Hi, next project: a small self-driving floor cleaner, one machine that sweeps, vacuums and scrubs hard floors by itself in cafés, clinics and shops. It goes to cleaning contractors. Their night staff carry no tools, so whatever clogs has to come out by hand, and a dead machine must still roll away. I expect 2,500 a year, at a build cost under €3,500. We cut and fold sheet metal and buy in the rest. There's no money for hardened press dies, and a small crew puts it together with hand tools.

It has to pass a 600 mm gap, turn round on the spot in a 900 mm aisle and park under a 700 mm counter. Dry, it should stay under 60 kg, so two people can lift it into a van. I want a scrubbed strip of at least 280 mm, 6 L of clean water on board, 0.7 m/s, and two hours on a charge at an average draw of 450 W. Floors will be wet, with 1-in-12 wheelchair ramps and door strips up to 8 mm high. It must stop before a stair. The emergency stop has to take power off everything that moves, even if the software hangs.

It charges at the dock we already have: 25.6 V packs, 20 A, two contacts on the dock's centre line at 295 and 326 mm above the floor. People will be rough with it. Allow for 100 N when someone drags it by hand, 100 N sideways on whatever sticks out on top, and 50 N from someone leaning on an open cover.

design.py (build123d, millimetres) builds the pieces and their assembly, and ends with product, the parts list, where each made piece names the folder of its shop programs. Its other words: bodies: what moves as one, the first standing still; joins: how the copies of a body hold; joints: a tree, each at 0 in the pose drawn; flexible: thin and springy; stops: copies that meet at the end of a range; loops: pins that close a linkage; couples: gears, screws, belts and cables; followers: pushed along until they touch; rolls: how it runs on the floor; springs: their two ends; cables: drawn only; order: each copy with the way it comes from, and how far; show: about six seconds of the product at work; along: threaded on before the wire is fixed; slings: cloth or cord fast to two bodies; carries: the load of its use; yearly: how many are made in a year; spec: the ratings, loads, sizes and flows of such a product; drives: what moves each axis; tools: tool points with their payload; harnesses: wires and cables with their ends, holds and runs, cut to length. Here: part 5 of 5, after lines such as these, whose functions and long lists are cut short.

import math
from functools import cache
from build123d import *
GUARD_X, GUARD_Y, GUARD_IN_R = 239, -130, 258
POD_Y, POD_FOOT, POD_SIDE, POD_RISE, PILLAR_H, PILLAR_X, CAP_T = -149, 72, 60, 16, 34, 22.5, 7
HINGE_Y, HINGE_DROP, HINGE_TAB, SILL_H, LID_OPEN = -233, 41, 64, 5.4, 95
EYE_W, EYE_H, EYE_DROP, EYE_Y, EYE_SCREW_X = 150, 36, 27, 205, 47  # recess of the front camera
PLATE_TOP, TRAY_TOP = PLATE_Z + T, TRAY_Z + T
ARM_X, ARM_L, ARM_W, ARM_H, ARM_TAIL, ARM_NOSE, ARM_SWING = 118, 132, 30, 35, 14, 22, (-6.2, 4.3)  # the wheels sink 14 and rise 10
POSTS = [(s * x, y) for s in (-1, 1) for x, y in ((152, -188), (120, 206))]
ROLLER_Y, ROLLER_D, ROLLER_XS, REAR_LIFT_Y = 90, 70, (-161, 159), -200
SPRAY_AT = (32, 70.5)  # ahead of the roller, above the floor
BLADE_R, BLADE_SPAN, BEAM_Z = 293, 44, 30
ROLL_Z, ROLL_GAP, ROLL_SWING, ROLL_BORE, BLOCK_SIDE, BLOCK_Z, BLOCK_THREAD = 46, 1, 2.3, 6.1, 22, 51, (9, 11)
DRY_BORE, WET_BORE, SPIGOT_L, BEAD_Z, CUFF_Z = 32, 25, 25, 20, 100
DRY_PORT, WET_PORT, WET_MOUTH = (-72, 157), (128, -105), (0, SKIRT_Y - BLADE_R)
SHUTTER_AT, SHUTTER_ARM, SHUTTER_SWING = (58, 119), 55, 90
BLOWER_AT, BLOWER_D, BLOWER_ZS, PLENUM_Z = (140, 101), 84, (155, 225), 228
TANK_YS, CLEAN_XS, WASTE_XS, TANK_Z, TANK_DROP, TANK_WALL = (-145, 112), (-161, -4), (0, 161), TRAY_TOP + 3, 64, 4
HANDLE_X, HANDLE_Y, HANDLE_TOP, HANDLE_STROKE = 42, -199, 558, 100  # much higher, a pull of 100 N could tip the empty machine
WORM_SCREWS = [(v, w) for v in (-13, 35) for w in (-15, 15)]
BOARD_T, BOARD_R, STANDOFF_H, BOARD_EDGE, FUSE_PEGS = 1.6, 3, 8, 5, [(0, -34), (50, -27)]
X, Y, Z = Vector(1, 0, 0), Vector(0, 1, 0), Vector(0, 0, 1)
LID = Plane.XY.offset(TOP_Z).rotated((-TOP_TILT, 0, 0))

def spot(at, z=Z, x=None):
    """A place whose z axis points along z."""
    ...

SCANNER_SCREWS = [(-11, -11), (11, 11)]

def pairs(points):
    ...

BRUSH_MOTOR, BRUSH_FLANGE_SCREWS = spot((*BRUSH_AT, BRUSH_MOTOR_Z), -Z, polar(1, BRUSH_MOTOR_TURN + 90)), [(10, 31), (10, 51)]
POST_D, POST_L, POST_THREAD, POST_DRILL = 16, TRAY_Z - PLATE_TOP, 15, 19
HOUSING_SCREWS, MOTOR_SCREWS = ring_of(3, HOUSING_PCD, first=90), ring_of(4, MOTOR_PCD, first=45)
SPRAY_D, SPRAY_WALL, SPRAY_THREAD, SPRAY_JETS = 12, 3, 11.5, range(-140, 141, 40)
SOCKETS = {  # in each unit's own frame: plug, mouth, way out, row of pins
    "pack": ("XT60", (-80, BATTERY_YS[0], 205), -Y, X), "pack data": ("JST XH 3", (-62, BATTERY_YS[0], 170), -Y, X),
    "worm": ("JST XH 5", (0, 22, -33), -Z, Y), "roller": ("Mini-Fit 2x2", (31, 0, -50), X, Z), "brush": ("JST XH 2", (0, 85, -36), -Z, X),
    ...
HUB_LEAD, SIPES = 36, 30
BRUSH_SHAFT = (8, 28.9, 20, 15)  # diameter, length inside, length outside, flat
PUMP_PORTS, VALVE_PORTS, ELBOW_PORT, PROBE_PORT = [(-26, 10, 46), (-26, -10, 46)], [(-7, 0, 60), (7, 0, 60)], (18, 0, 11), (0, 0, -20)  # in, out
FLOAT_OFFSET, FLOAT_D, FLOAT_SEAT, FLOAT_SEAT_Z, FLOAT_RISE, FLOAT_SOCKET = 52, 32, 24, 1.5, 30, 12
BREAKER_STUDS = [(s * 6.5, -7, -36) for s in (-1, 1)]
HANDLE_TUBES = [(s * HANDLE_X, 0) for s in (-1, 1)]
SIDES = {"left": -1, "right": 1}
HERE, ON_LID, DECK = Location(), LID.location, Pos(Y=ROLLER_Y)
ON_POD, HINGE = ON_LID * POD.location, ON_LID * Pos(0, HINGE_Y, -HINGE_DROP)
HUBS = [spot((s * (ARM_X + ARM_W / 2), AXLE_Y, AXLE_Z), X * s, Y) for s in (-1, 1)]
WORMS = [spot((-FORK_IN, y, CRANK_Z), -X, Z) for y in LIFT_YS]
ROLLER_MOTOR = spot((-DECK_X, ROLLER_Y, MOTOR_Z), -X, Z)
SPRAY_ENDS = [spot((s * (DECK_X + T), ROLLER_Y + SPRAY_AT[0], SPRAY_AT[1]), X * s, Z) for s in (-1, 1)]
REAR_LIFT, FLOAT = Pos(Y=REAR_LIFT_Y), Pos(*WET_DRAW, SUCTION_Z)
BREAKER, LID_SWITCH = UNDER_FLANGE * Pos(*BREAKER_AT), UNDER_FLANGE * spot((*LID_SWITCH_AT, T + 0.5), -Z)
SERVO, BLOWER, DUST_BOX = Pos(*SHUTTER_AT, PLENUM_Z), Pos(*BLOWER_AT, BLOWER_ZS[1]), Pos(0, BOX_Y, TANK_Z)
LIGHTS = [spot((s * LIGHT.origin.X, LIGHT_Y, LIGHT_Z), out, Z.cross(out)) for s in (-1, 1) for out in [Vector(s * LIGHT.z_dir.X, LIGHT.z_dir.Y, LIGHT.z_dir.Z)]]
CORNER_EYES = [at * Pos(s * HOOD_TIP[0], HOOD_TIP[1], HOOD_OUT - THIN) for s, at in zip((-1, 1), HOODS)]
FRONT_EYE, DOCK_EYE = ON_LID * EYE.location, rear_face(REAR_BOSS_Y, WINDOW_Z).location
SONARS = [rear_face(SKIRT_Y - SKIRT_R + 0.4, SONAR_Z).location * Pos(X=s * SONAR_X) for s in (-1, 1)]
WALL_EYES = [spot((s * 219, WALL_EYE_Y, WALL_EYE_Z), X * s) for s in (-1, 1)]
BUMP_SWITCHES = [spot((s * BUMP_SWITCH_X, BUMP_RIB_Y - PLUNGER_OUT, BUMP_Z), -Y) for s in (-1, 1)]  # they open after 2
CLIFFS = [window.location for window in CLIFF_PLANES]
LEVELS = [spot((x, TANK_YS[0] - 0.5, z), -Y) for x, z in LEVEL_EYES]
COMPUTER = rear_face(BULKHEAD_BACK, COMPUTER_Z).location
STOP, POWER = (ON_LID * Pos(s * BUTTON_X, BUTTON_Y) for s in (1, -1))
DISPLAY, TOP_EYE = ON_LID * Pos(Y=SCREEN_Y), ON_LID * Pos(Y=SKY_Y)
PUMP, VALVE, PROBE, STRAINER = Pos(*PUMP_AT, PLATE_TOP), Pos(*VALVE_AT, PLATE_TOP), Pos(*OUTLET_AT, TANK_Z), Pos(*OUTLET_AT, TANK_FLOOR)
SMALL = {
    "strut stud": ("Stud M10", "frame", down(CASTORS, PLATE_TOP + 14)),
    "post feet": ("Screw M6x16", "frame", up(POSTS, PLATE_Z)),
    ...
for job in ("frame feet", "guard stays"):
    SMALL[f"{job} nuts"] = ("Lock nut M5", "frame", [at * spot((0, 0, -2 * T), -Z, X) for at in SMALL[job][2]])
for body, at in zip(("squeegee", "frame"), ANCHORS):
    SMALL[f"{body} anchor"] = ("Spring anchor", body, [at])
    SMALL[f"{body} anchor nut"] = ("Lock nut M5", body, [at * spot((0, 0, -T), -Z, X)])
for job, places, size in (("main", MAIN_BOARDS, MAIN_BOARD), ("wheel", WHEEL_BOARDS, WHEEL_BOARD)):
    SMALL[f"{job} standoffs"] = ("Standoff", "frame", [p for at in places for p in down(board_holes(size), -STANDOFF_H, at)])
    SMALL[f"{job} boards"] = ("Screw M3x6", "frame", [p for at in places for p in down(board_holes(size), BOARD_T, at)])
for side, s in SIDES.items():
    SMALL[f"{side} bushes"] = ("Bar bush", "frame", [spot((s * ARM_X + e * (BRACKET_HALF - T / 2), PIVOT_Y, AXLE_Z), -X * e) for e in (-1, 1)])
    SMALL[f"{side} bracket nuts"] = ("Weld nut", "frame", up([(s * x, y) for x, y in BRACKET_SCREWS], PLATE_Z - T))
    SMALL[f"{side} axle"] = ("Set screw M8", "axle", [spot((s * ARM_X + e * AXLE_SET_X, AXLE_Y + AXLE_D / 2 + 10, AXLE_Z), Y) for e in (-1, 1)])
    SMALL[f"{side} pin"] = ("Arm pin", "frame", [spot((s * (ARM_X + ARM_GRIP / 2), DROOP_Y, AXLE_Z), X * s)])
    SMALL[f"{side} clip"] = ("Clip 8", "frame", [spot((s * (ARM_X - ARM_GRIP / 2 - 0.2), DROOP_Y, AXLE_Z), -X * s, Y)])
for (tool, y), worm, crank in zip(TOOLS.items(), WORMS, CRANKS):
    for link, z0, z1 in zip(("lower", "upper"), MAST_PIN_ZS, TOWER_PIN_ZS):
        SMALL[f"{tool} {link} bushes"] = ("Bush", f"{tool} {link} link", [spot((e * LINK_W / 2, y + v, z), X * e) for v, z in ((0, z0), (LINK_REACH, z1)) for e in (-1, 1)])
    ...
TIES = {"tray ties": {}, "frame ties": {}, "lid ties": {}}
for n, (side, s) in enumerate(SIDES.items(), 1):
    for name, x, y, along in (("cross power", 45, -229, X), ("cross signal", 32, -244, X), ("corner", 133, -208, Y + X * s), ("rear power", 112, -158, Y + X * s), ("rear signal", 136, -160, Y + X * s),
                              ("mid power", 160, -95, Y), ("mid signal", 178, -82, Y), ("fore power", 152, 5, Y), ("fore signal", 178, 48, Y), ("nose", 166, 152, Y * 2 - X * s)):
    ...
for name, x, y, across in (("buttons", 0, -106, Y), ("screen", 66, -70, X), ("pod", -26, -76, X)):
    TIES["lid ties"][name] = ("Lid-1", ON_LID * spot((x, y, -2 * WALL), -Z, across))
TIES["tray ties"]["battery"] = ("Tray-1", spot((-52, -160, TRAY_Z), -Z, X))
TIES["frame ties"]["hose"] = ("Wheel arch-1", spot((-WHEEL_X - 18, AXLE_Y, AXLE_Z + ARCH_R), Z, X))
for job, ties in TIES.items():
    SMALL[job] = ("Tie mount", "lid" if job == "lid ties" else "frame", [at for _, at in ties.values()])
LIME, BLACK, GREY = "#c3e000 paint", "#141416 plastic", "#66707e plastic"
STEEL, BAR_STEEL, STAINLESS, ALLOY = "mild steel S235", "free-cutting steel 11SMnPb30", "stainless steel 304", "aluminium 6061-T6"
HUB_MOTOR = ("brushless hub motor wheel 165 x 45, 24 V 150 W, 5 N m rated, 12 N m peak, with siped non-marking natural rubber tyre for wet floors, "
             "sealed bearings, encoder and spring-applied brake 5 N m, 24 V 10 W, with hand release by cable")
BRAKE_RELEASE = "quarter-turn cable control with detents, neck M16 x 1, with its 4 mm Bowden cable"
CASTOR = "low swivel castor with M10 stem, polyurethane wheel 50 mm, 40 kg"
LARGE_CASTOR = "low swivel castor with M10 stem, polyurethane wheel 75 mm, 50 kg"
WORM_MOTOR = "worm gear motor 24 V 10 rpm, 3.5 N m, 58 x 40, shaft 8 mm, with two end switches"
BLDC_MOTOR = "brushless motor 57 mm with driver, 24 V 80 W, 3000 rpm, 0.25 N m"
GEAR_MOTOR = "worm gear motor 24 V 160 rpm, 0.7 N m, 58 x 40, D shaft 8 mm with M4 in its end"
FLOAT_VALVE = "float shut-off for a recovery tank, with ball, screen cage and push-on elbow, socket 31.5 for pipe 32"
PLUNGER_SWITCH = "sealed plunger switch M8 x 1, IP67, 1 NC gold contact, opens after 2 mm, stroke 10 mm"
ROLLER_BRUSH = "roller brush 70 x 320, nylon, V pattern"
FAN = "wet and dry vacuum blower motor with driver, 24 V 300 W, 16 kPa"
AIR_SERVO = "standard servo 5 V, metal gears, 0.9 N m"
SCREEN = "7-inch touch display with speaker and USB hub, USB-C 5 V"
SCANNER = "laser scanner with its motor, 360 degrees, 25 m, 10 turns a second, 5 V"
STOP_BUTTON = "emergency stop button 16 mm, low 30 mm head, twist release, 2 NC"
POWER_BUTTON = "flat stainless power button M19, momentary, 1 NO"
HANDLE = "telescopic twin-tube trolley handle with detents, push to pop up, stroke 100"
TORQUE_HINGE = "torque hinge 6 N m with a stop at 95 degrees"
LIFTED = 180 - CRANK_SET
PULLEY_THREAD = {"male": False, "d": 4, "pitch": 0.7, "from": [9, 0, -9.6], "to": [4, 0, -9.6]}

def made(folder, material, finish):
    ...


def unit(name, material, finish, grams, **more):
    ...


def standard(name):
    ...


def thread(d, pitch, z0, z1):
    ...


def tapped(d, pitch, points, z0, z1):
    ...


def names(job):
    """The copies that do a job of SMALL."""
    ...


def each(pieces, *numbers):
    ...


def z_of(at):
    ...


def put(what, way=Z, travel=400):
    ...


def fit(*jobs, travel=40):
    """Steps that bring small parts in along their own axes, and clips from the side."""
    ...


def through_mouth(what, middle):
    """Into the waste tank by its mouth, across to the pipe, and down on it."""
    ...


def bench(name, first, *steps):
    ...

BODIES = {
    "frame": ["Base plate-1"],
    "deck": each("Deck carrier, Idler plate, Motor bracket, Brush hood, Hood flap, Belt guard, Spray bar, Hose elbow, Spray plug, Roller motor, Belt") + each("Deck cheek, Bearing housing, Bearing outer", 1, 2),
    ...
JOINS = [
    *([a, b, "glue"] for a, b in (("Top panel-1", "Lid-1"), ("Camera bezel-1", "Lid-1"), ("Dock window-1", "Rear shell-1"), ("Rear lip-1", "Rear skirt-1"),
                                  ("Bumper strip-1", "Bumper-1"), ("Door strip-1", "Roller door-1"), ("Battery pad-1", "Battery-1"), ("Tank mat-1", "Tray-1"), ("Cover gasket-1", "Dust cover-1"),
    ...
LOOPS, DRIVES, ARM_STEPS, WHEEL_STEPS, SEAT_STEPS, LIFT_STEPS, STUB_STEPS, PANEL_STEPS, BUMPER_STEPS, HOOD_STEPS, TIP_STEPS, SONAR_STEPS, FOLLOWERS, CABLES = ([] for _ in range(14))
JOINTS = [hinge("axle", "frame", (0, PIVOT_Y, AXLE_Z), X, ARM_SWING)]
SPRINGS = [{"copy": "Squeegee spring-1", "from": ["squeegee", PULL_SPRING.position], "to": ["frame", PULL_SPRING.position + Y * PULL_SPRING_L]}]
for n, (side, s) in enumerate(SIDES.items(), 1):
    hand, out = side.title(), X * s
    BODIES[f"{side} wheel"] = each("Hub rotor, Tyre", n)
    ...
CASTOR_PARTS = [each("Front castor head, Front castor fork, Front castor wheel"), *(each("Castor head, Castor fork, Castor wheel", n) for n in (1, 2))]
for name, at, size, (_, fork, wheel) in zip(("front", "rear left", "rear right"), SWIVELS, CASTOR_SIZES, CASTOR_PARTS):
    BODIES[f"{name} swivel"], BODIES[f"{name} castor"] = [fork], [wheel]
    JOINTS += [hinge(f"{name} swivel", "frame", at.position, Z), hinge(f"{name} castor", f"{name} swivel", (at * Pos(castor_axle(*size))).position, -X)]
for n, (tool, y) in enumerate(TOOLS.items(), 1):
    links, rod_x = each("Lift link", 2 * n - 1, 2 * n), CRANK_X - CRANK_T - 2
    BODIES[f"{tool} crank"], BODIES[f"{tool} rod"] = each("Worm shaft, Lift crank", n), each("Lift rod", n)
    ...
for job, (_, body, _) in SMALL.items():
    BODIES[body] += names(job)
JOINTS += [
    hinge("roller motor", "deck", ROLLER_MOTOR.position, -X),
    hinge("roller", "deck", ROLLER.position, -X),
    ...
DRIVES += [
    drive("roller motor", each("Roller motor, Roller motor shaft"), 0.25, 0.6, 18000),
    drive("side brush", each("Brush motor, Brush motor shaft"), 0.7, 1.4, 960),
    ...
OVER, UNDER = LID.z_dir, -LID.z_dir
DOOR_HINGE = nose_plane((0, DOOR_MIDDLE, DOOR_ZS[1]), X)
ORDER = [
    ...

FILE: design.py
    bench("waste tank", "Waste tank-1", put(each("Suction pipe, Inlet pipe"), -Z), put(each("Tank ear", 3, 4), OVER),
          through_mouth(each("Float cage, Float ball"), FLOAT.position - Y * (FLOAT_OFFSET / 2 - 1.5)), through_mouth(each("Inlet elbow"), Vector(*WET_PORT)),
          put("Tank bail-2", OVER), put("Tank cap-2", OVER)), put("@waste tank"),
    bench("dust box", "Dust box-1", put(each("Dust bag, Filter")), bench("cover", "Dust cover-1", put("Cover gasket-1", -Z)), put("@cover"), put("Box bail-1")), put("@dust box"),
    bench("lid", "Lid-1", *fit("lid inserts"), put("Lid yoke-1", UNDER), *fit("yoke"), *fit("lid ties", travel=60), put("Top panel-1", OVER),
          bench("pod", "Pod plinth-1", put(each("Scanner base, Scanner head")), *fit("scanner"), put(each("Pod pillar", 1, 2, 3, 4)), put("Pod cap-1"), *fit("pillars", travel=60)),
          put("@pod", OVER), *fit("pod"),
          put(each("Stop body, Stop head"), OVER), put(each("Power body, Power key"), OVER), put(each("Stop nut, Power nut"), UNDER),
          put(each("Display, Display glass"), UNDER), put("Top camera-1", UNDER), *fit("screen"),
          bench("eye", "Camera bezel-1", put("Front camera-1", -z_of(FRONT_EYE)), *fit("front camera")), put("@eye", LID.y_dir),
          put(each("Hinge foot, Hinge leaf"), UNDER), *fit("hinge leaf"), put("Lid liner-1", UNDER), *fit("liner", "lid catches", "lid magnet")),
    put("@lid"), *fit("hinge foot", travel=80), put("Handle grip-1"), *fit("grip"),
    bench("rear", "Rear shell-1", put("Dock window-1", Y), *HOOD_STEPS,
          bench("contacts", "Contact carrier-1", put(each("Charging strip", 1, 2), -Y), *fit("strip sleeves", "strips")), put("@contacts", Y), put("Dock camera-1", Y), *fit("rear shell")),
    put("@rear", -Y), *fit("rear lugs"),  # by hand, from the tanks' bay
    bench("squeegee", "Squeegee beam-1", put("Beam clevis-1"), *fit("clevis"), *fit("mouth ring"), put("Wet port-1"), *fit("squeegee port"), put("Squeegee blade-1", -Z), put(each("Blade clamp", 1, 2), -Z), *fit("blade")),
    put("@squeegee", -Z), *fit("roll pin"), put("R-clip-1", -X, 25), *TIP_STEPS, *fit("tip legs"),
    *(put(parts, -Z) for parts in CASTOR_PARTS[1:]), put("Side brush-1", -Z), *fit("side brush"),
    bench("skirt", "Rear skirt-1", put("Rear lip-1", -Z)), put("@skirt", -Y),
    bench("door", "Roller door-1", put("Door strip-1", -Z), *fit("door magnets")),
    {"put": ["@door"], "turn": {"at": DOOR_HINGE.origin, "axis": -DOOR_HINGE.x_dir, "angle": 30}, "path": [(5, 0, -9), X * 80]},
]

# ---------------------------------------------------------------- wiring
# Rails
#   VPACK   25.6 V  30 A   from the battery through the breaker under the lid; the charging strips join it through 25 A and relay K1, and are dead till then
#   VLOGIC  25.6 V  3 A    from VPACK or from the strips, each by a fuse and a diode: the dock wakes a robot whose pack has cut off
#   VDRIVE  25.6 V  35 A   behind relay K2, whose coil runs through the stop button. K2 closes once 11 ohm have charged the rail, and the controller
#                          checks that the rail falls when it opens. It feeds, each by its own fuse, VLEFT and VRIGHT (10 A), VBLOWER (15 A), VROLLER (7.5 A) and VAUX (5 A)
#   +12V    3 A, +5V 3 A   converters on the power board, fed like the controller by VLOGIC; they stay on when the stop button is pressed
#   +12S    1.1 A          +12V behind a resetting fuse on the control board, for the sensors
#   +5S     1.6 A          +5V behind a resetting fuse on the control board, for the lights
#   USB     5 V            from the computer, for screen, cameras and scanner
# Drivers, inputs and cables
#   hub motors, brakes and encoders: a wheel board each (hub leads), fed by the power looms and led by CAN in the rear looms.
#     Springs apply the brakes unless both VDRIVE and RELEASE are high; a key on the screen lifts them for pushing by the handle.
#     Without power, two knobs under the lid lift them by Bowden cables; before it sets off, the controller drives against each brake to see that it holds
#   roller motor, blower: their own drivers; supply, speed and tacho in the left and the right power loom.
#     A clog or a shut float speeds the blower up, and the controller stops it within 3 s
#   lifts with their end switches, side brush: DRV8871 bridges of the control board, right looms
#   pump, water valve: low-side switches, left looms. Servo: a timer pin, right front loom
#   cliff and wall sensors, bumper switches: front looms. The switches are closed while the bumper is free, so that a broken wire reads as a collision
#   sonars, level sensors, lid switch, lights and the pack's CAN: rear looms
#   stop button (one contact in K2's coil; the other pulls RELEASE low, which also blocks both wheel bridges) and power button: panel loom
LINK_NETS = "VAUX +12V VLOGIC +5V OFF CHARGE_ON DRIVE_ON STOP_IN BUTTON_IN GND GND GND PACK_VOLTS DOCK_VOLTS ROLLER_PWM ROLLER_FG BLOWER_PWM BLOWER_FG PRECHARGE DRIVE_VOLTS".split()
PANEL_NETS = "VLOGIC STOP_LOOP STOP_IN GND BUTTON GND".split()
TOOL_NETS = {"roller": "VROLLER GND ROLLER_PWM ROLLER_FG".split(), "blower": "VBLOWER VBLOWER GND GND BLOWER_PWM BLOWER_FG".split()}
BUS_NETS, COMPUTER_NETS = "RELEASE GND CANH CANL".split(), "+12V GND CANH CANL".split()
PHASE_NETS, BRAKE_NETS, ENCODER_NETS = ["U", "V", "W"], ["VM", "BRAKE"], "+5V GND HALL_A HALL_B HALL_C ENC_A ENC_B".split()


def plugged(copy, place, socket):
    plug, at, out, row = SOCKETS[socket]
    mouth = Plane(place * spot(at, out, row))
    return {"on": copy, "by": plug, "at": mouth.origin, "out": mouth.z_dir, "row": mouth.x_dir}


def header(board, number):
    return {"board": board, "ref": f"J{number}"}


def fitting(copy, place, at, out=Z):
    return {"on": copy, "by": "fitting", "at": (place * Pos(*at)).position, "out": out}


def sensor(copy, place, socket, signal, rail="+12S", amps=0.2):
    return plugged(copy, place, socket), [rail, "GND", signal], 26, amps


LOOMS = {f"{side} {end}": {} for side in SIDES for end in ("front", "rear")}  # by end: its socket, nets, AWG and amps

for n, side in enumerate(SIDES, 1):
    hand = side[0].upper()
    LOOMS[f"{side} front"].update(cliff=sensor(f"Cliff sensor-{n}", CLIFFS[n - 1], "push-in", f"CLIFF_{hand}"),
                                  bump=(plugged(f"Bump switch-{n}", BUMP_SWITCHES[n - 1], "contact"), ["GND", f"BUMP_{hand}"], 26, 0.01),
                                  wall=sensor(f"Wall sensor-{n}", WALL_EYES[n - 1], "push-in", f"WALL_{hand}"))
    LOOMS[f"{side} rear"].update(wheel=(header(f"Wheel board-{n}", 2), BUS_NETS, 26, 0.3),
                                 light=sensor(f"Light strip-{n}", LIGHTS[n - 1], "light", f"LIGHT_{hand}", "+5S", 0.6),
                                 level=sensor(f"Level sensor-{n}", LEVELS[n - 1], "barrel", ("CLEAN_LOW", "WASTE_FULL")[n - 1]),
                                 sonar=sensor(f"Sonar-{n}", SONARS[n - 1], "sonar", f"SONAR_{hand}"))
LOOMS["left front"].update(valve=(plugged("Water valve-1", VALVE, "valve"), ["VAUX", "VALVE"], 22, 0.2))
LOOMS["left rear"].update(pump=(plugged("Pump-1", PUMP, "pump"), ["VAUX", "PUMP"], 22, 0.4), pack=(plugged("Battery-1", HERE, "pack data"), BUS_NETS[1:], 26, 0.1))
LOOMS["right front"].update(brush=(plugged("Brush motor-1", BRUSH_MOTOR, "brush"), ["BRUSH_A", "BRUSH_B"], 24, 1),
                            servo=(plugged("Servo-1", SERVO, "servo"), ["GND", "+5V", "SHUTTER"], 24, 0.8),
                            lift=(plugged("Worm motor-1", WORMS[0], "worm"), "DECK_A DECK_B DECK_UP DECK_DOWN GND".split(), 24, 0.6))
LOOMS["right rear"].update(lift=(plugged("Worm motor-2", WORMS[1], "worm"), "REAR_A REAR_B REAR_UP REAR_DOWN GND".split(), 24, 0.6),
                           lid=sensor("Lid switch-1", LID_SWITCH, "barrel", "LID_SHUT"))
LOOM_POLES = dict(zip(LOOMS, (12, 18, 22, 24)))  # no plug fits another's header
LOOM_NETS = {name: ([net for _, nets, _, _ in ends.values() for net in nets] + [""] * 4)[:LOOM_POLES[name]] for name, ends in LOOMS.items()}


def wires(nets, a, b, size, amps, first=1):
    """Wires from pin first of end a onward to pin 1 of end b onward."""
    colour = lambda net: "black" if net == "GND" else "red" if net[0] in "+V" else "yellow" if net == "CANH" else "green" if net == "CANL" else "white"
    return [[net, f"{a}.{first + k}", f"{b}.{k + 1}", f"AWG{24 if thin else size} {colour(net)}", 0.01 if thin else amps]
            for k, net in enumerate(nets) for thin in [net.endswith(("_PWM", "_FG"))]]


def harness(name, ends, runs, across, holds=(), after="Handle guide-1", **content):
    """across: the bundle's diameter, which sets how far it stands off its tie mounts."""
    mounts = {tie: {"tie": mount, "at": (at * Pos(Z=4.2 + across / 2)).position, "along": Plane(at).y_dir}
              for job, ties in TIES.items() for mount, (tie, (_, at)) in zip(names(job), ties.items())}
    stops = [stop for run in runs for stop in (run["via"] if isinstance(run, dict) else run) if isinstance(stop, str)]
    return {"name": name, "after": after, "ends": ends, "holds": {**{tie: mounts[tie] for tie in stops if tie in mounts}, **dict(holds)}, "runs": runs, **content}


def signal_loom(name, runs, across, **holds):
    ends, content = {"board": header("Control board-1", 3 + list(LOOMS).index(name))}, []
    for key, (end, nets, size, amps) in LOOMS[name].items():
        ends[key] = end
        content += wires(nets, "board", key, f"{size} flex", amps, len(content) + 1)
    return harness(f"{name.capitalize()} loom", ends, runs, across, holds, wires=content)


def power_loom(n, tool, end, amps, runs):
    side = list(SIDES)[n - 1]
    ends = {"feed": header("Power board-1", 2 + n), "tool feed": header("Power board-1", 4 + n), "wheel": header(f"Wheel board-{n}", 1), "tool": end}
    fork = {"fork": {"at": (-112 + 14 * (n - 1), -203, 285), "along": Z}}
    return harness(f"{side.title()} power loom", ends, runs, 7.5, fork,
                   wires=wires(["GND", f"V{side.upper()}>VM"], "feed", "wheel", "16 silicone", 7) + wires(TOOL_NETS[tool], "tool feed", "tool", "18 silicone", amps))


def hub_lead(n, runs):
    side = list(SIDES)[n - 1]
    ends = {"motor": {"on": f"Hub stator-{n}", "by": "lead", "at": (HUBS[n - 1] * Pos(HUB_LEAD, 0, 3.5)).position, "out": Y},
            "phases": header(f"Wheel board-{n}", 3), "encoder": header(f"Wheel board-{n}", 4)}
    return harness(f"{side.title()} hub lead", ends, runs, 6.5, after="Wheel board-2",
                   wires=wires(PHASE_NETS, "motor", "phases", "18 silicone", 8) + wires(PHASE_NETS + BRAKE_NETS, "motor", "phases", "22 flex", 0.45)[3:]
                   + wires(ENCODER_NETS, "motor", "encoder", "26 flex", 0.05, 6))


def lead(name, a, b, via, kind="USB cable", d=3, **more):
    """A ready-made cable or a hose."""
    return harness(name, {"a": a, "b": b}, [["a", *via, "b"]], d, cables=[{"kind": kind, "d": d, "from": "a", "to": "b"}], **more)


def braid(*via):
    return {"via": list(via), "cover": "braid"}


def on_post(n, z):
    x, y = POSTS[2 * n - 1]
    return {"tie": f"Post-{2 * n}", "at": (x - math.copysign(POST_D / 2 + 3.5, x), y, z), "along": Z}


def computer(port):
    return plugged("Computer-1", COMPUTER, f"computer {port}")


def hub(port):
    return plugged("Display-1", DISPLAY, f"hub {port}")


HOSE = {"kind": "PU hose 6x4", "d": 6}
STRIP_ENDS = {pole: {"on": screw, "by": "ring M4", "at": at.position, "out": -X, "row": Y} for pole, screw, at in zip(("minus", "plus"), names("strips")[1::2], SMALL["strips"][2][1::2])}
BREAKER_ENDS = {pole: {"on": screw, "by": "ring M4", "at": at.position, "out": UNDER, "row": z_of(at)} for pole, screw, at in zip(("load", "line"), names("breaker"), SMALL["breaker"][2])}
SHELL_LEAD = 200  # the rear shell leans back on its leads far enough for a hand to unplug them
HARNESSES = [
    harness("Battery lead", {"board": header("Power board-1", 1), "pack": plugged("Battery-1", HERE, "pack"), **BREAKER_ENDS},
            [["pack", 80, (-58, -135, 222), "battery", 130, (-80, -205, 255), "fork"], ["fork", 50, "board"], ["fork", 140, "line"], ["fork", 145, "load"]], 8, {"fork": {"at": (-80, -222, 335), "along": Z}},
            wires=[[net, a, b, f"AWG12 silicone {colour}", 26] for net, a, b, colour in
                   (("GND", "board.1", "pack.1", "black"), ("+BAT", "board.2", "load.1", "red"), ("+PACK", "line.1", "pack.2", "red"))]),
    harness("Charging lead", {"board": header("Power board-1", 2), **STRIP_ENDS}, [["board", SHELL_LEAD, "minus"], ["board", SHELL_LEAD, "plus"]], 5,
            wires=wires(["GND"], "board", "minus", "12 silicone", 20) + wires(["CHARGE"], "board", "plus", "12 silicone", 20, 2)),
    harness("Board link", {"a": header("Power board-1", 7), "b": header("Control board-1", 1)}, [["a", 80, (0, -205, 371), "b"]], 8,
            wires=[[*wire[:4], 1.5 if wire[0][0] in "+VG" else 0.01] for wire in wires(LINK_NETS, "a", "b", "22 flex", 0)]),
    harness("Computer lead", {"a": header("Control board-1", 2), "b": computer("supply")}, [["a", 100, "b"]], 4, wires=wires(COMPUTER_NETS, "a", "b", "22 flex", 2.5)),
    hub_lead(1, [braid("motor", 125, (-126, 16, 92), (-116, -4, 120), "left hub"), ["left hub", 95, "phases"], ["left hub", 50, "encoder"]]),
    hub_lead(2, [braid("motor", 125, (126, 16, 92), (116, -4, 120), "right hub"), ["right hub", 75, "phases"], ["right hub", 100, "encoder"]]),
    power_loom(1, "roller", plugged("Roller motor-1", ROLLER_MOTOR, "roller"), 4, [
        ["feed", 60, "fork"], ["tool feed", 115, "fork"], braid("fork", 80, "left rear power", 85, "left mid power"), ["left mid power", 60, "wheel"],
        braid("left mid power", 105, "left fore power", 150, "tool")]),
    power_loom(2, "blower", plugged("Blower-1", BLOWER, "blower"), 6, [
        ["feed", 80, "fork"], ["tool feed", 95, "fork"], braid("fork", 85, "left cross power", 95, "right cross power", 100, "right corner", 65, "right rear power", 85, "right mid power"),
        ["right mid power", 75, "wheel"], braid("right mid power", 105, "right fore power", 60, "tool")]),
    signal_loom("left front", [
        braid("board", 140, (80, -205, 255), "right cross signal", 70, "left cross signal", 115, "left corner", 55, "left rear signal", 95, "left mid signal", 135, "left fore signal", 110, "left nose", 120, "post"),
        ["post", 60, "valve"], ["post", 120, (-86, 164, 120), "left brow", 75, "cliff"], ["post", 145, (-86, 164, 120), "bump"],
        ["post", 150, (-86, 164, 120), "left chin", 85, "wall"]], 5, post=on_post(1, 182)),
    signal_loom("left rear", [
        ["board", 80, "tube", 140, "level"], braid("board", 165, (88, -208, 255), "right cross signal", 70, "left cross signal"), ["left cross signal", 160, (-80, -243, 160), "left tail", 95, (-20, -226, 118), "sonar"],
        ["left cross signal", 125, "pump"], ["left cross signal", 105, "battery", 115, "pack"],
        braid("left cross signal", 115, "left corner", 55, "left rear signal", 95, "left mid signal"), ["left mid signal", 90, "wheel"], ["left mid signal", 110, "light"]], 6,
        tube={"tie": "Handle guide-1", "at": (HANDLE_X, HANDLE_Y - 10.3, 290), "along": Z}),
    signal_loom("right front", [
        braid("board", 150, (105, -200, 255), "right rear signal", 95, "right mid signal", 135, "right fore signal", 115, (182, 100, 238), "right nose", 125, "post"),
        ["post", 115, (86, 164, 120), "brush"], ["post", 95, "servo"], ["post", 175, (35, 165, 185), "lift"],
        ["post", 120, (86, 164, 120), "right brow", 75, "cliff"], ["post", 145, (86, 164, 120), "bump"],
        ["post", 150, (86, 164, 120), "right chin", 85, "wall"]], 7, post=on_post(2, 182)),
    signal_loom("right rear", [
        ["board", 80, "level"], ["board", 150, "lid"], braid("board", 150, "fork"), ["fork", 100, "lift"], ["fork", 155, (85, -243, 150), "right tail", 95, (20, -226, 118), "sonar"],
        braid("fork", 55, "right rear signal", 95, "right mid signal"), ["right mid signal", 75, "wheel"], ["right mid signal", 110, "light"]], 4, fork={"at": (98, -196, 245), "along": Z}),
    harness("Panel loom", {"board": header("Power board-1", 8), "stop": plugged("Stop body-1", STOP, "stop"), "power": plugged("Power body-1", POWER, "power")},
            [braid("board", 225, (-85, -215, 450), (-80, -200, 513), "left lid"), ["left lid", 45, "power"], braid("left lid", 105, "buttons", 115, "stop")], 4.5, after="Hinge leaf-1",
            wires=wires(PANEL_NETS[:4], "board", "stop", "24 flex", 0.1) + wires(PANEL_NETS[4:], "board", "power", "24 flex", 0.1, 5)),
    lead("Screen lead", computer("lid"), hub("in"), [230, (120, -195, 450), (85, -205, 513), "right lid", 115, "screen", 100], d=4, after="Hinge leaf-1"),
    lead("Scanner lead", hub("scanner"), plugged("Scanner base-1", ON_POD, "scanner"), [125, (-35, -28, 518), "pod", 95], after="Hinge leaf-1"),
    lead("Top camera lead", hub("top"), plugged("Top camera-1", TOP_EYE, "top eye"), [55], after="Hinge leaf-1"),
    lead("Front camera lead", hub("front"), plugged("Front camera-1", FRONT_EYE, "front eye"), [75], after="Hinge leaf-1"),
    lead("Dock camera lead", computer("dock"), plugged("Dock camera-1", DOCK_EYE, "dock eye"), [SHELL_LEAD]),
    lead("Left camera lead", computer("left"), plugged("Corner camera-1", CORNER_EYES[0], "corner eye"), [SHELL_LEAD, (-82, -185, 455), (-70, -205, 405)]),
    lead("Right camera lead", computer("right"), plugged("Corner camera-2", CORNER_EYES[1], "corner eye"), [SHELL_LEAD]),
    lead("Tank hose", fitting("Tank probe-1", PROBE, PROBE_PORT, -Z), fitting("Pump-1", PUMP, PUMP_PORTS[0]), [120], after="Probe nut-1", **HOSE),
    lead("Pump hose", fitting("Pump-1", PUMP, PUMP_PORTS[1]), fitting("Water valve-1", VALVE, VALVE_PORTS[0]), [195, "hose", 245], after="Wheel board-2", **HOSE),
    lead("Spray hose", fitting("Water valve-1", VALVE, VALVE_PORTS[1]), fitting("Hose elbow-1", SPRAY_ENDS[0], ELBOW_PORT), [185, (-177, 122, 180)], after="Wheel board-2", **HOSE),
]

PANEL_NUT = unit("panel nut M16 x 1", "brass", "nickel", 4, threads=tapped(16, 1, [(0, 0)], 0, 3))
product = {
    "name": "Autonomous floor cleaning robot",
    "yearly": 2500,
    "pieces": {
        "Base plate": made("base_plate", STEEL, "zinc steel"),
        "Tray": made("tray", STAINLESS, "stainless steel"),
        "Side frame": made("side_frame", STEEL, "zinc steel"),
        "Spring seat": made("spring_seat", STEEL, "zinc steel"),
        "Pivot bracket": made("pivot_bracket", STEEL, "zinc steel"),
        "Pivot bar": made("pivot_bar", "steel C45", "zinc steel"),
        "Wheel arm": made("wheel_arm", STEEL, "zinc steel"),
        "Wheel spring": made("wheel_spring", "spring steel", "blackened steel"),
        "Wheel arch": made("wheel_arch", "ABS", BLACK),
        "Post": made("post", BAR_STEEL, "zinc steel"),
        "Front castor post": made("front_castor_post", BAR_STEEL, "zinc steel"),
        "Castor post": made("castor_post", BAR_STEEL, "zinc steel"),
        "Castor strut": made("castor_strut", BAR_STEEL, "zinc steel"),
        "Tip leg": made("tip_leg", STAINLESS, "stainless steel"),
        "Left guard stay": made("left_guard_stay", STEEL, "zinc steel"),
        "Right guard stay": made("right_guard_stay", STEEL, "zinc steel"),
        "Sonar bracket": made("sonar_bracket", STEEL, "zinc steel"),
        "Skirt stud": made("skirt_stud", "acetal (POM)", BLACK),
        "Battery strap": made("battery_strap", STEEL, "zinc steel"),
        "Battery pad": made("battery_pad", "foam", "dark grey foam"),
        "Bulkhead": made("bulkhead", STEEL, "zinc steel"),
        "Hinge bearer": made("hinge_bearer", STEEL, "zinc steel"),
        "Collar stay": made("collar_stay", STEEL, "zinc steel"),
        "Bumper bracket": made("bumper_bracket", STEEL, "zinc steel"),
        "Bumper spring": made("bumper_spring", STAINLESS, "stainless steel"),
        "Lift tower": made("lift_tower", STEEL, "zinc steel"),
        "Lift link": made("lift_link", "aluminium 6063-T6", "aluminium"),
        "Deck cheek": made("deck_cheek", STEEL, "zinc steel"),
        "Squeegee cheek": made("squeegee_cheek", STAINLESS, "stainless steel"),
        "Roll block": made("roll_block", "brass C360", "brass"),
        "Squeegee spring": made("squeegee_spring", STAINLESS, "stainless steel"),
        "Lift crank": made("lift_crank", BAR_STEEL, "zinc steel"),
        "Lift rod": made("lift_rod", STAINLESS, "stainless steel"),
        "Deck carrier": made("deck_carrier", STAINLESS, "stainless steel"),
        "Idler plate": made("idler_plate", STAINLESS, "stainless steel"),
        "Motor bracket": made("motor_bracket", STAINLESS, "stainless steel"),
        "Brush hood": made("brush_hood", "ABS", BLACK),
        "Hood flap": made("hood_flap", "rubber EPDM", "black rubber"),
        "Belt guard": made("belt_guard", "ABS", BLACK),
        "Spray bar": made("spray_bar", STAINLESS, "stainless steel"),
        "Bearing housing": made("bearing_housing", ALLOY, "aluminium"),
        "Drive stub": made("drive_stub", "stainless steel 303", "stainless steel"),
        "Idler stub": made("idler_stub", "stainless steel 303", "stainless steel"),
        "Brush bracket": made("brush_bracket", STAINLESS, "stainless steel"),
        "Squeegee beam": made("squeegee_beam", STAINLESS, "stainless steel"),
        "Beam clevis": made("beam_clevis", STAINLESS, "stainless steel"),
        "Squeegee blade": made("squeegee_blade", "rubber NR", "black rubber"),
        "Blade clamp": made("blade_clamp", STAINLESS, "stainless steel"),
        "Dry port": made("dry_port", "PP", GREY),
        "Wet port": made("wet_port", "PP", GREY),
        "Plenum": made("plenum", "ABS", GREY),
        "Plenum gasket": made("plenum_gasket", "foam", "dark grey foam"),
        "Shutter": made("shutter", "PBT-GF30", BLACK),
        "Shutter seal": made("shutter_seal", "foam", "dark grey foam"),
        "Muffler": made("muffler", "PP", BLACK),
        "Muffler liner": made("muffler_liner", "foam", "dark grey foam"),
        "Blower gasket": made("blower_gasket", "foam", "dark grey foam"),
        "Clean tank": made("clean_tank", "HDPE", "#9cc4e4 plastic"),
        "Waste tank": made("waste_tank", "HDPE", "#b4b8bc plastic"),
        "Tank ear": made("tank_ear", "HDPE", "#b4b8bc plastic"),
        "Tank cap": made("tank_cap", "rubber EPDM", "black rubber"),
        "Tank bail": {**made("tank_bail", STAINLESS, "stainless steel"), "flexible": True},  # hard-drawn wire, sprung into its ears
        "Box bail": {**made("box_bail", STAINLESS, "stainless steel"), "flexible": True},
        "Suction pipe": made("suction_pipe", "HDPE", "#b4b8bc plastic"),
        "Inlet pipe": made("inlet_pipe", "HDPE", "#b4b8bc plastic"),
        "Tank mat": made("tank_mat", "rubber EPDM", "black rubber"),
        "Drip tube": made("drip_tube", "PVC", GREY),
        "Dust box": made("dust_box", "ABS", GREY),
        "Cover gasket": made("cover_gasket", "foam", "dark grey foam"),
        "Dust cover": made("dust_cover", "ABS", GREY),
        "Power board": made("power_board", "FR4", "green"),
        "Control board": made("control_board", "FR4", "green"),
        "Wheel board": made("wheel_board", "FR4", "green"),
        "Rear shell": made("rear_shell", "PC-ABS", LIME),
        "Front shell": made("front_shell", "PC-ABS", LIME),
        "Left panel": made("left_panel", "PC-ABS", LIME),
        "Right panel": made("right_panel", "PC-ABS", LIME),
        "Light lens": made("light_lens", "PC", "#3f74d8 plastic"),
        "Left vent": made("left_vent", "PC-ABS", "#34372f plastic"),
        "Right vent": made("right_vent", "PC-ABS", "#34372f plastic"),
        "Dock window": made("dock_window", "PC", BLACK),
        "Contact carrier": made("contact_carrier", "PC-ABS V0", BLACK),
        "Charging strip": made("charging_strip", "brass C360", "nickel"),
        "Left hood": made("left_hood", "PC-ABS", GREY),
        "Right hood": made("right_hood", "PC-ABS", GREY),
        "Collar": made("collar", "PC-ABS", LIME),
        "Lid": made("lid", "PC-ABS", LIME),
        "Top panel": made("top_panel", "acrylic", BLACK),
        "Lid yoke": made("lid_yoke", ALLOY, "aluminium"),
        "Lid liner": made("lid_liner", "ABS", BLACK),
        "Camera bezel": made("camera_bezel", "PC-ABS", BLACK),
        "Pod plinth": made("pod_plinth", "PC-ABS", "#3a3e46 plastic"),
        "Pod pillar": made("pod_pillar", STAINLESS, "stainless steel"),
        "Pod cap": made("pod_cap", ALLOY, "aluminium"),
        "Handle grip": made("handle_grip", "PC-ABS", BLACK),
        "Rear skirt": made("rear_skirt", "PC-ABS", LIME),
        "Left guard": made("left_guard", "PP", BLACK),
        "Right guard": made("right_guard", "PP", BLACK),
        "Rear lip": made("rear_lip", "rubber EPDM", "black rubber"),
        "Bumper": made("bumper", "PC-ABS", LIME),
        "Bumper strip": made("bumper_strip", "rubber EPDM", "black rubber"),
        "Roller door": made("roller_door", "PC-ABS", LIME),
        "Door strip": made("door_strip", "rubber EPDM", "black rubber"),
        "Hub stator": unit(HUB_MOTOR, "steel", "dark grey paint", 2100),
        "Hub rotor": unit(HUB_MOTOR, "aluminium", "aluminium", 1100),
        "Tyre": unit(HUB_MOTOR, "rubber NR", "#55585c rubber", 380),
        "Front castor head": unit(LARGE_CASTOR, "steel", "zinc steel", 37, threads=[thread(10, 1.5, 0, 15)]),
        "Front castor fork": unit(LARGE_CASTOR, "steel", "zinc steel", 68),
        "Front castor wheel": unit(LARGE_CASTOR, "polyurethane", "grey plastic", 100),
        "Castor head": unit(CASTOR, "steel", "zinc steel", 37, threads=[thread(10, 1.5, 0, 15)]),
        "Castor fork": unit(CASTOR, "steel", "zinc steel", 57),
        "Castor wheel": unit(CASTOR, "polyurethane", "grey plastic", 32),
        "Tip roller": unit("plain roller 24 x 17.6, bore 6.2, 40 kg", "PA6", "white plastic", 8),
        "Bump buffer": unit("rubber buffer 18 x 60, M5 stud", "rubber", "black rubber", 22, threads=[thread(5, 0.8, 0, 5)]),
        "Droop buffer": unit("rubber sleeve 10 x 16 x 32", "rubber", "black rubber", 5),
        "Battery": unit("LiFePO4 battery pack 25.6 V 37.5 Ah with protection (BMS), thermistor and CAN", "ABS", "#24508c plastic", 8000),
        "Worm motor": unit(WORM_MOTOR, "zinc alloy", "zinc alloy", 390, threads=tapped(4, 0.7, [(w, v) for v, w in WORM_SCREWS], 0, -6)),
        "Worm shaft": unit(WORM_MOTOR, "steel", "steel", 18),
        "Roller motor": unit(BLDC_MOTOR, "aluminium", "black paint", 720, threads=tapped(4, 0.7, MOTOR_SCREWS, 0, -7)),
        "Roller motor shaft": unit(BLDC_MOTOR, "steel", "steel", 22),
        "Motor pulley": unit("timing pulley HTD 3M, 20 teeth, 9 mm belt, bore 8", "aluminium", "aluminium", 10, threads=[PULLEY_THREAD]),
        "Roller pulley": unit("timing pulley HTD 3M, 40 teeth, 9 mm belt, bore 8", "aluminium", "aluminium", 38, threads=[PULLEY_THREAD]),
        "Belt": unit("timing belt HTD 3M, 9 wide, endless, 255 long, 85 teeth", "rubber", "black rubber", 6),
        "Bearing inner": {"bought": "BEARING 608"},
        "Bearing outer": {"bought": "BEARING 608"},
        "Roller core": unit(ROLLER_BRUSH, "PP", "black plastic", 290),
        "Roller bristles": unit(ROLLER_BRUSH, "nylon bristles", "#b03a2e plastic", 130),
        "Brush motor": unit(GEAR_MOTOR, "zinc alloy", "zinc alloy", 370, threads=tapped(4, 0.7, [(w, v) for v, w in WORM_SCREWS], 0, -6)),
        "Brush motor shaft": unit(GEAR_MOTOR, "steel", "steel", 18, threads=tapped(4, 0.7, [(0, 0)], BRUSH_SHAFT[2], BRUSH_SHAFT[2] - 8)),
        "Side brush": unit("side brush 200 mm, 12 nylon tufts, D bore 8", "nylon bristles", "#3c3c3c plastic", 35),
        "Blower": unit(FAN, "PA6-GF30", "grey plastic", 620),
        "Impeller": unit(FAN, "aluminium", "aluminium", 45),
        "Servo": unit(AIR_SERVO, "PA6", "black plastic", 52),
        "Servo spline": unit(AIR_SERVO, "brass", "brass", 3, threads=tapped(3, 0.5, [(0, 0)], 5, -1)),
        "Dry hose": unit("stretch suction hose, bore 32, with soft cuffs of bore 30", "TPU", "dark grey rubber", 45, flexible=True),
        "Wet hose": unit("stretch suction hose, bore 25, with soft cuffs of bore 23.5", "TPU", "dark grey rubber", 80, flexible=True),
        "Dust bag": unit("fleece dust bag 2 L with self-closing collar", "felt", "white fabric", 25),
        "Filter": unit("pleated filter cartridge H13, 42 x 165", "felt", "white fabric", 50),
        "Pump": unit("diaphragm water pump 24 V 8 W, 0.5 L/min", "PP", "grey plastic", 150),
        "Water valve": unit("solenoid water valve 24 V 4 W, normally closed, 6 mm push-in", "PP", "white plastic", 85),
        "Tank probe": unit("bulkhead probe 10 mm with O-ring for a self-closing tank outlet, M16 x 1, 6 mm push-in", "PP", "white plastic", 5, threads=[thread(16, 1, 0, -12)]),
        "Probe nut": PANEL_NUT,
        "Strainer": unit("self-closing push-in tank outlet 20 mm with 50-mesh strainer, for a 10 mm probe", "PP", "white plastic", 10),
        "Tank grommet": unit("tank grommet 20 x 24 for walls of 3 to 5", "rubber EPDM", "black rubber", 2),
        "Float cage": unit(FLOAT_VALVE, "PP", "white plastic", 22),
        "Float ball": unit(FLOAT_VALVE, "PP", "white plastic", 4),
        "Inlet elbow": unit("push-on pipe elbow, 90 degrees, socket 24.6 for pipe 25", "PP", "grey plastic", 9),
        "Hose elbow": unit("push-in elbow M8 x 1, 6 mm tube, sealant on its thread", "stainless steel 316", "stainless steel", 16, threads=[thread(8, 1, 0, -10)]),
        "Spray plug": unit("screw plug M8 x 1, sealant on its thread", "stainless steel 316", "stainless steel", 8, threads=[thread(8, 1, 0, -10)]),
        "Bump switch": unit(PLUNGER_SWITCH, "brass", "nickel", 10, threads=[thread(8, 1, 0, 30)]),
        "Bump plunger": unit(PLUNGER_SWITCH, "stainless steel", "stainless steel", 2),
        "Lid switch": unit("magnetic proximity switch M8, 12 V, NPN, on within 10 mm of a 10 x 3 magnet", "brass", "nickel", 12, threads=[thread(8, 1, 0, 30)]),
        "Cliff sensor": unit("time-of-flight floor sensor in its lipped rubber sleeve for a 34 x 26 window, 12 V, output 0 to 10 V", "rubber", "#55585c rubber", 14),
        "Level sensor": unit("capacitive level sensor M12, 12 V, NPN", "PBT", "black plastic", 14, threads=[thread(12, 1, 0, 30)]),
        "Sonar": unit("ultrasonic sensor 28 mm in its push-in rubber sleeve, 12 V", "rubber", "#0e0e10 rubber", 16),
        "Wall sensor": unit("time-of-flight sensor 14 mm in its push-in rubber sleeve, 12 V, output 0 to 10 V", "rubber", "#c3e000 rubber", 4),
        "Light strip": unit("addressable RGB LED strip 5 V 3 W for 3.3 V logic, 20 x 280", "FR4", "white plastic", 14),
        "Dock camera": unit("USB camera module 5 V with infrared lamp", "FR4", "black plastic", 25),
        "Corner camera": unit("time-of-flight depth camera module, USB 5 V", "PC", "black plastic", 10),
        "Front camera": unit("wide-angle stereo depth camera, 110 x 70 degrees, USB 5 V 2 W", "aluminium", "black paint", 50, threads=tapped(3, 0.5, pairs([(EYE_SCREW_X, 0)]), 0, -6)),
        "Top camera": unit("upward fisheye camera module, USB 5 V", "PC", "#0e0e10 plastic", 45),
        "Display": unit(SCREEN, "steel", "dark grey paint", 330),
        "Display glass": unit(SCREEN, "PC", "#8fb8f0 plastic", 60),
        "Scanner base": unit(SCANNER, "PC", "black plastic", 40, threads=tapped(3, 0.5, SCANNER_SCREWS, 0, 6)),
        "Scanner head": unit(SCANNER, "PC", "#0e0e10 plastic", 25),
        "Stop body": unit(STOP_BUTTON, "PA6", "black plastic", 16, threads=[thread(16, 1, 0, -14)]),
        "Stop head": unit(STOP_BUTTON, "PA6", "#e01b22 plastic", 8),
        "Stop nut": PANEL_NUT,
        "Release body": unit(BRAKE_RELEASE, "zinc alloy", "zinc alloy", 30, threads=[thread(16, 1, 0, -12)]),
        "Release knob": unit(BRAKE_RELEASE, "PA6", "#f2c200 plastic", 4),
        "Release nut": PANEL_NUT,
        "Power body": unit(POWER_BUTTON, "stainless steel", "stainless steel", 20, threads=[thread(19, 1, 0, -14)]),
        "Power key": unit(POWER_BUTTON, "PC", "#0e0e10 plastic", 2),
        "Power nut": unit("panel nut M19 x 1", "brass", "nickel", 4, threads=tapped(19, 1, [(0, 0)], 0, 3)),
        "Breaker": unit("push-pull circuit breaker 30 A, 32 V DC, M10 neck, M4 terminals", "PA6", "black plastic", 30,
                        threads=[thread(10, 1, 0, 9), *({"male": False, "d": 4, "pitch": 0.7, "from": at, "to": Vector(at) + Y * 8} for at in BREAKER_STUDS)]),
        "Breaker nut": unit("panel nut M10 x 1", "brass", "nickel", 2, threads=tapped(10, 1, [(0, 0)], 0, 2.5)),
        "Computer": unit("fanless navigation computer 12 V 15 W with Wi-Fi, LTE, inertial unit and CAN", "aluminium", "black paint", 420),
        "Handle guide": unit(HANDLE, "aluminium", "aluminium", 110),
        "Handle slide": unit(HANDLE, "aluminium", "aluminium", 120, threads=tapped(4, 0.7, HANDLE_TUBES, HANDLE_TOP, HANDLE_TOP - 10)),
        "Hinge foot": unit(TORQUE_HINGE, "steel", "nickel", 60),
        "Hinge leaf": unit(TORQUE_HINGE, "steel", "nickel", 60),
        "Loom grommet": unit("oval rubber grommet 56 x 34", "rubber", "black rubber", 4),
        "Cable grommet": unit("rubber grommet 22 x 18", "rubber", "black rubber", 2),
        "Small grommet": unit("rubber grommet 12 x 8", "rubber", "black rubber", 1),
        "Screw M6x16": standard("ISO7380 M6x16"),
        "Screw M5x6": standard("ISO7380 M5x6"),
        "Screw M5x14": standard("ISO7380 M5x14"),
        "Screw M4x6": standard("ISO7380 M4x6"),
        "Screw M4x8": standard("ISO7380 M4x8"),
        "Screw M4x10": standard("ISO7380 M4x10"),
        "Screw M4x16": standard("ISO7380 M4x16"),
        "Screw M3x6": standard("ISO7380 M3x6"),
        "Screw M3x12": standard("ISO7380 M3x12"),
        "Flange screw M4x6": unit("flanged button screw M4 x 6, ISO 7380-2, with nylon patch", "stainless steel", "stainless steel", 1.3, threads=[thread(4, 0.7, 0, -6)]),
        "Flange screw M4x8": unit("flanged button screw M4 x 8, ISO 7380-2, with nylon patch", "stainless steel", "stainless steel", 1.5, threads=[thread(4, 0.7, 0, -8)]),
        "Thumb screw": unit("knurled thumb screw M4 x 8, with collar, head 16 x 9.5", "stainless steel 303", "stainless steel", 8.4, threads=[thread(4, 0.7, 0, -8)]),
        "Magnet": {"bought": "MAGNET 10x3"},
        "Stud M10": {"bought": "ISO4026 M10x30"},
        "Pillar screw": standard("ISO4762 M2.5x40"),
        "Tapping screw 9": standard("TAPPING 2.9x9.5"),
        "Tapping screw 13": standard("TAPPING 2.9x13"),
        "Set screw M4": standard("ISO4026 M4x5"),
        "Set screw M5": standard("ISO4026 M5x12"),
        "Set screw M8": standard("ISO4026 M8x12"),
        "Insert": {"bought": "INSERT M4x8"},
        "Nut M8": standard("ISO4035 M8x1"),
        "Nut M12": standard("ISO4035 M12x1"),
        "Weld nut": unit("square weld nut M5, DIN 928", STEEL, "zinc steel", 2, threads=tapped(5, 0.8, [(0, 0)], 0, 4.2)),
        "Lock nut M5": standard("ISO7040 M5"),
        "O-ring 35": {"bought": "ORING 35x1.5"},
        "O-ring 31": {"bought": "ORING 31x1.5"},
        "Contact sleeve": unit("brass spacer sleeve 4.2 x 6 x 3", "brass", "nickel", 0.4),
        "Cross pin": standard("ISO2338 3x18"),
        "Clip 6": standard("DIN6799 6"),
        "Clip 8": standard("DIN6799 8"),
        "Short shoulder screw": unit("hardened shoulder screw 6 x 4, M5", "steel", "zinc steel", 5, threads=[thread(5, 0.8, -2.4, -9.5)]),
        "Long shoulder screw": unit("hardened shoulder screw 6 x 18, M5", "steel", "zinc steel", 8, threads=[thread(5, 0.8, -2.4, -9.5)]),
        "Hanger screw": unit("shoulder screw 6 x 4, M5, with wide head 16", "steel", "zinc steel", 7, threads=[thread(5, 0.8, -2.4, -9.5)]),
        "Spring anchor": unit("grooved spring post 6 x 15, M5", "stainless steel", "stainless steel", 5, threads=[thread(5, 0.8, 0, -10)]),
        "Squeegee pin": unit("clevis pin 6 x 35 with cross hole", STAINLESS, "stainless steel", 9),
        "R-clip": unit("R-clip 1.5 for a 6 mm pin", "stainless spring steel 301", "stainless steel", 1, flexible=True),
        "Ball stud": unit("ball stud 7 mm, M4", "stainless steel", "stainless steel", 5, threads=[thread(4, 0.7, 0, -8)]),
        "Catch grommet": unit("rubber catch grommet for a 7 mm ball stud", "rubber", "black rubber", 0.5),
        "Bar pin": unit("slotted spring pin ISO 8752, heavy, 5 x 35, for a drilled hole 5 H12", "spring steel", "zinc steel", 3.5),
        "Bar bush": unit("flanged polymer bush 12 x 14 x 4", "acetal (POM)", "dark grey plastic", 0.5),
        "Spacer": unit("spacer sleeve 6.2 x 10 x 14", "PA6", "white plastic", 1),
        "Spring peg": unit("button screw M8 x 1 x 16", "stainless steel", "stainless steel", 9, threads=[thread(8, 1, 0, -16)]),
        "Standoff": unit("hexagon standoff M3 x 8, male-female", "brass", "nickel", 2, threads=[thread(3, 0.5, 0, -4), *tapped(3, 0.5, [(0, 0)], STANDOFF_H, 2)]),
        "Bush": unit("flanged polymer bush 10 x 12 x 10", "acetal (POM)", "dark grey plastic", 1),
        "Arm pin": unit("grooved clevis pin 10 x 42", "stainless steel", "stainless steel", 29),
        "Lift pin": unit("grooved clevis pin 10 x 52", "stainless steel", "stainless steel", 35),
        "Tie mount": unit("self-adhesive cable tie mount 13 x 13", "PA6", "white plastic", 0.4),
    },
    "bodies": BODIES,
    "joins": JOINS,
    "joints": JOINTS,
    "loops": LOOPS,
    "couples": [{"follows": "roller", "drive": "roller motor", "between": ["Roller pulley-1", "Motor pulley-1"], "belt": "Belt-1"}],
    "stops": [{"joint": "lid", "at": LID_OPEN, "between": each("Lid, Hinge foot")},  # the stop inside the hinge takes the load
              {"joint": "lid", "at": 0, "between": each("Lid, Collar")},
              *({"joint": "axle", "at": at, "between": each(f"Wheel arm, {buffer}")} for at, buffer in zip(ARM_SWING, ("Droop buffer", "Bump buffer"))),
              *({"joint": "squeegee roll", "at": at, "between": ["Squeegee beam-1", f"Squeegee cheek-{n}"]} for n, at in ((1, ROLL_SWING), (2, -ROLL_SWING)))],
    "springs": SPRINGS,
    "followers": FOLLOWERS,
    "cables": CABLES,  # from each knob to the hand release of its wheel's brake
    "slings": [["Dry hose-1", "frame", "deck"], ["Wet hose-1", "frame", "squeegee beam"]],  # stretch hoses, fast at both ends, that fold as the tools rise
    "rolls": {"along": Y, "wheels": [["left wheel", "Tyre-1"], ["right wheel", "Tyre-2"], ["front castor", "Front castor wheel-1"],
                                     ["rear left castor", "Castor wheel-1"], ["rear right castor", "Castor wheel-2"]]},
    "drives": DRIVES,
    "tools": [{"on": "Tray-1", "at": (0, sum(TANK_YS) / 2, TRAY_TOP + 100), "payload_kg": 14}],  # both tanks full
    "carries": [{"on": ["Tray-1"], "newtons": 140}],
    "harnesses": HARNESSES,
    "order": ORDER,

    "show": [{"move": {"deck lift": LIFTED, "squeegee lift": LIFTED, "scanner": 360}, "seconds": 0.6},
             {"move": {"roll": 150, "scanner": 720}, "seconds": 0.6},
             {"move": {"deck lift": 0, "scanner": 1080}, "seconds": 0.5},
             {"move": {"roll": 425, "roller motor": 2880, "side brush": 1080, "impeller": 3600, "scanner": 1800}, "seconds": 1.3, "steady": True},
             {"move": {"squeegee lift": 0, "shutter": SHUTTER_SWING, "scanner": 2160}, "seconds": 0.5},
             {"move": {"roll": 700, "roller motor": 5760, "impeller": 7200, "scanner": 2880}, "seconds": 1.3, "steady": True},
             {"move": {"lid": LID_OPEN}, "seconds": 0.9}, {"move": {"lid": 0}, "seconds": 0.7}, {"move": {"handle": HANDLE_STROKE}, "seconds": 0.5}],
    "spec": {"size": [2 * GUARD_X, 556, 618], "grams": 54000, "volts": 25.6, "watts": 450, "run_hours": 2,
             "loads": [{"joint": "lid", "newtons": 50}, {"on": "Handle grip-1", "newtons": 100, "way": -Y, "at": (0, HANDLE_Y, HANDLE_TOP + 5)},
                       {"on": "Pod cap-1", "newtons": 100, "way": X, "at": (ON_POD * Pos(Z=PILLAR_H + CAP_T / 2)).position}],
             "flows": [{"of": "air", "bar": 0.16, "in": (*WET_MOUTH, BEAM_Z + 10), "out": (*BLOWER_AT, PLENUM_Z), "open": {"shutter": SHUTTER_SWING}, "bore": 18},
                       {"of": "air", "bar": 0.16, "in": (DRY_PORT[0], ROLLER_Y, CUFF_Z), "out": (*BLOWER_AT, PLENUM_Z), "open": {"shutter": 0}, "bore": 18},
                       {"of": "water", "bar": 1, "in": (SPRAY_ENDS[0] * Pos(*ELBOW_PORT)).position - Z * 2, "out": (SPRAY_JETS[-1], ROLLER_Y + SPRAY_AT[0], SPRAY_AT[1]), "bore": 3}]},
}
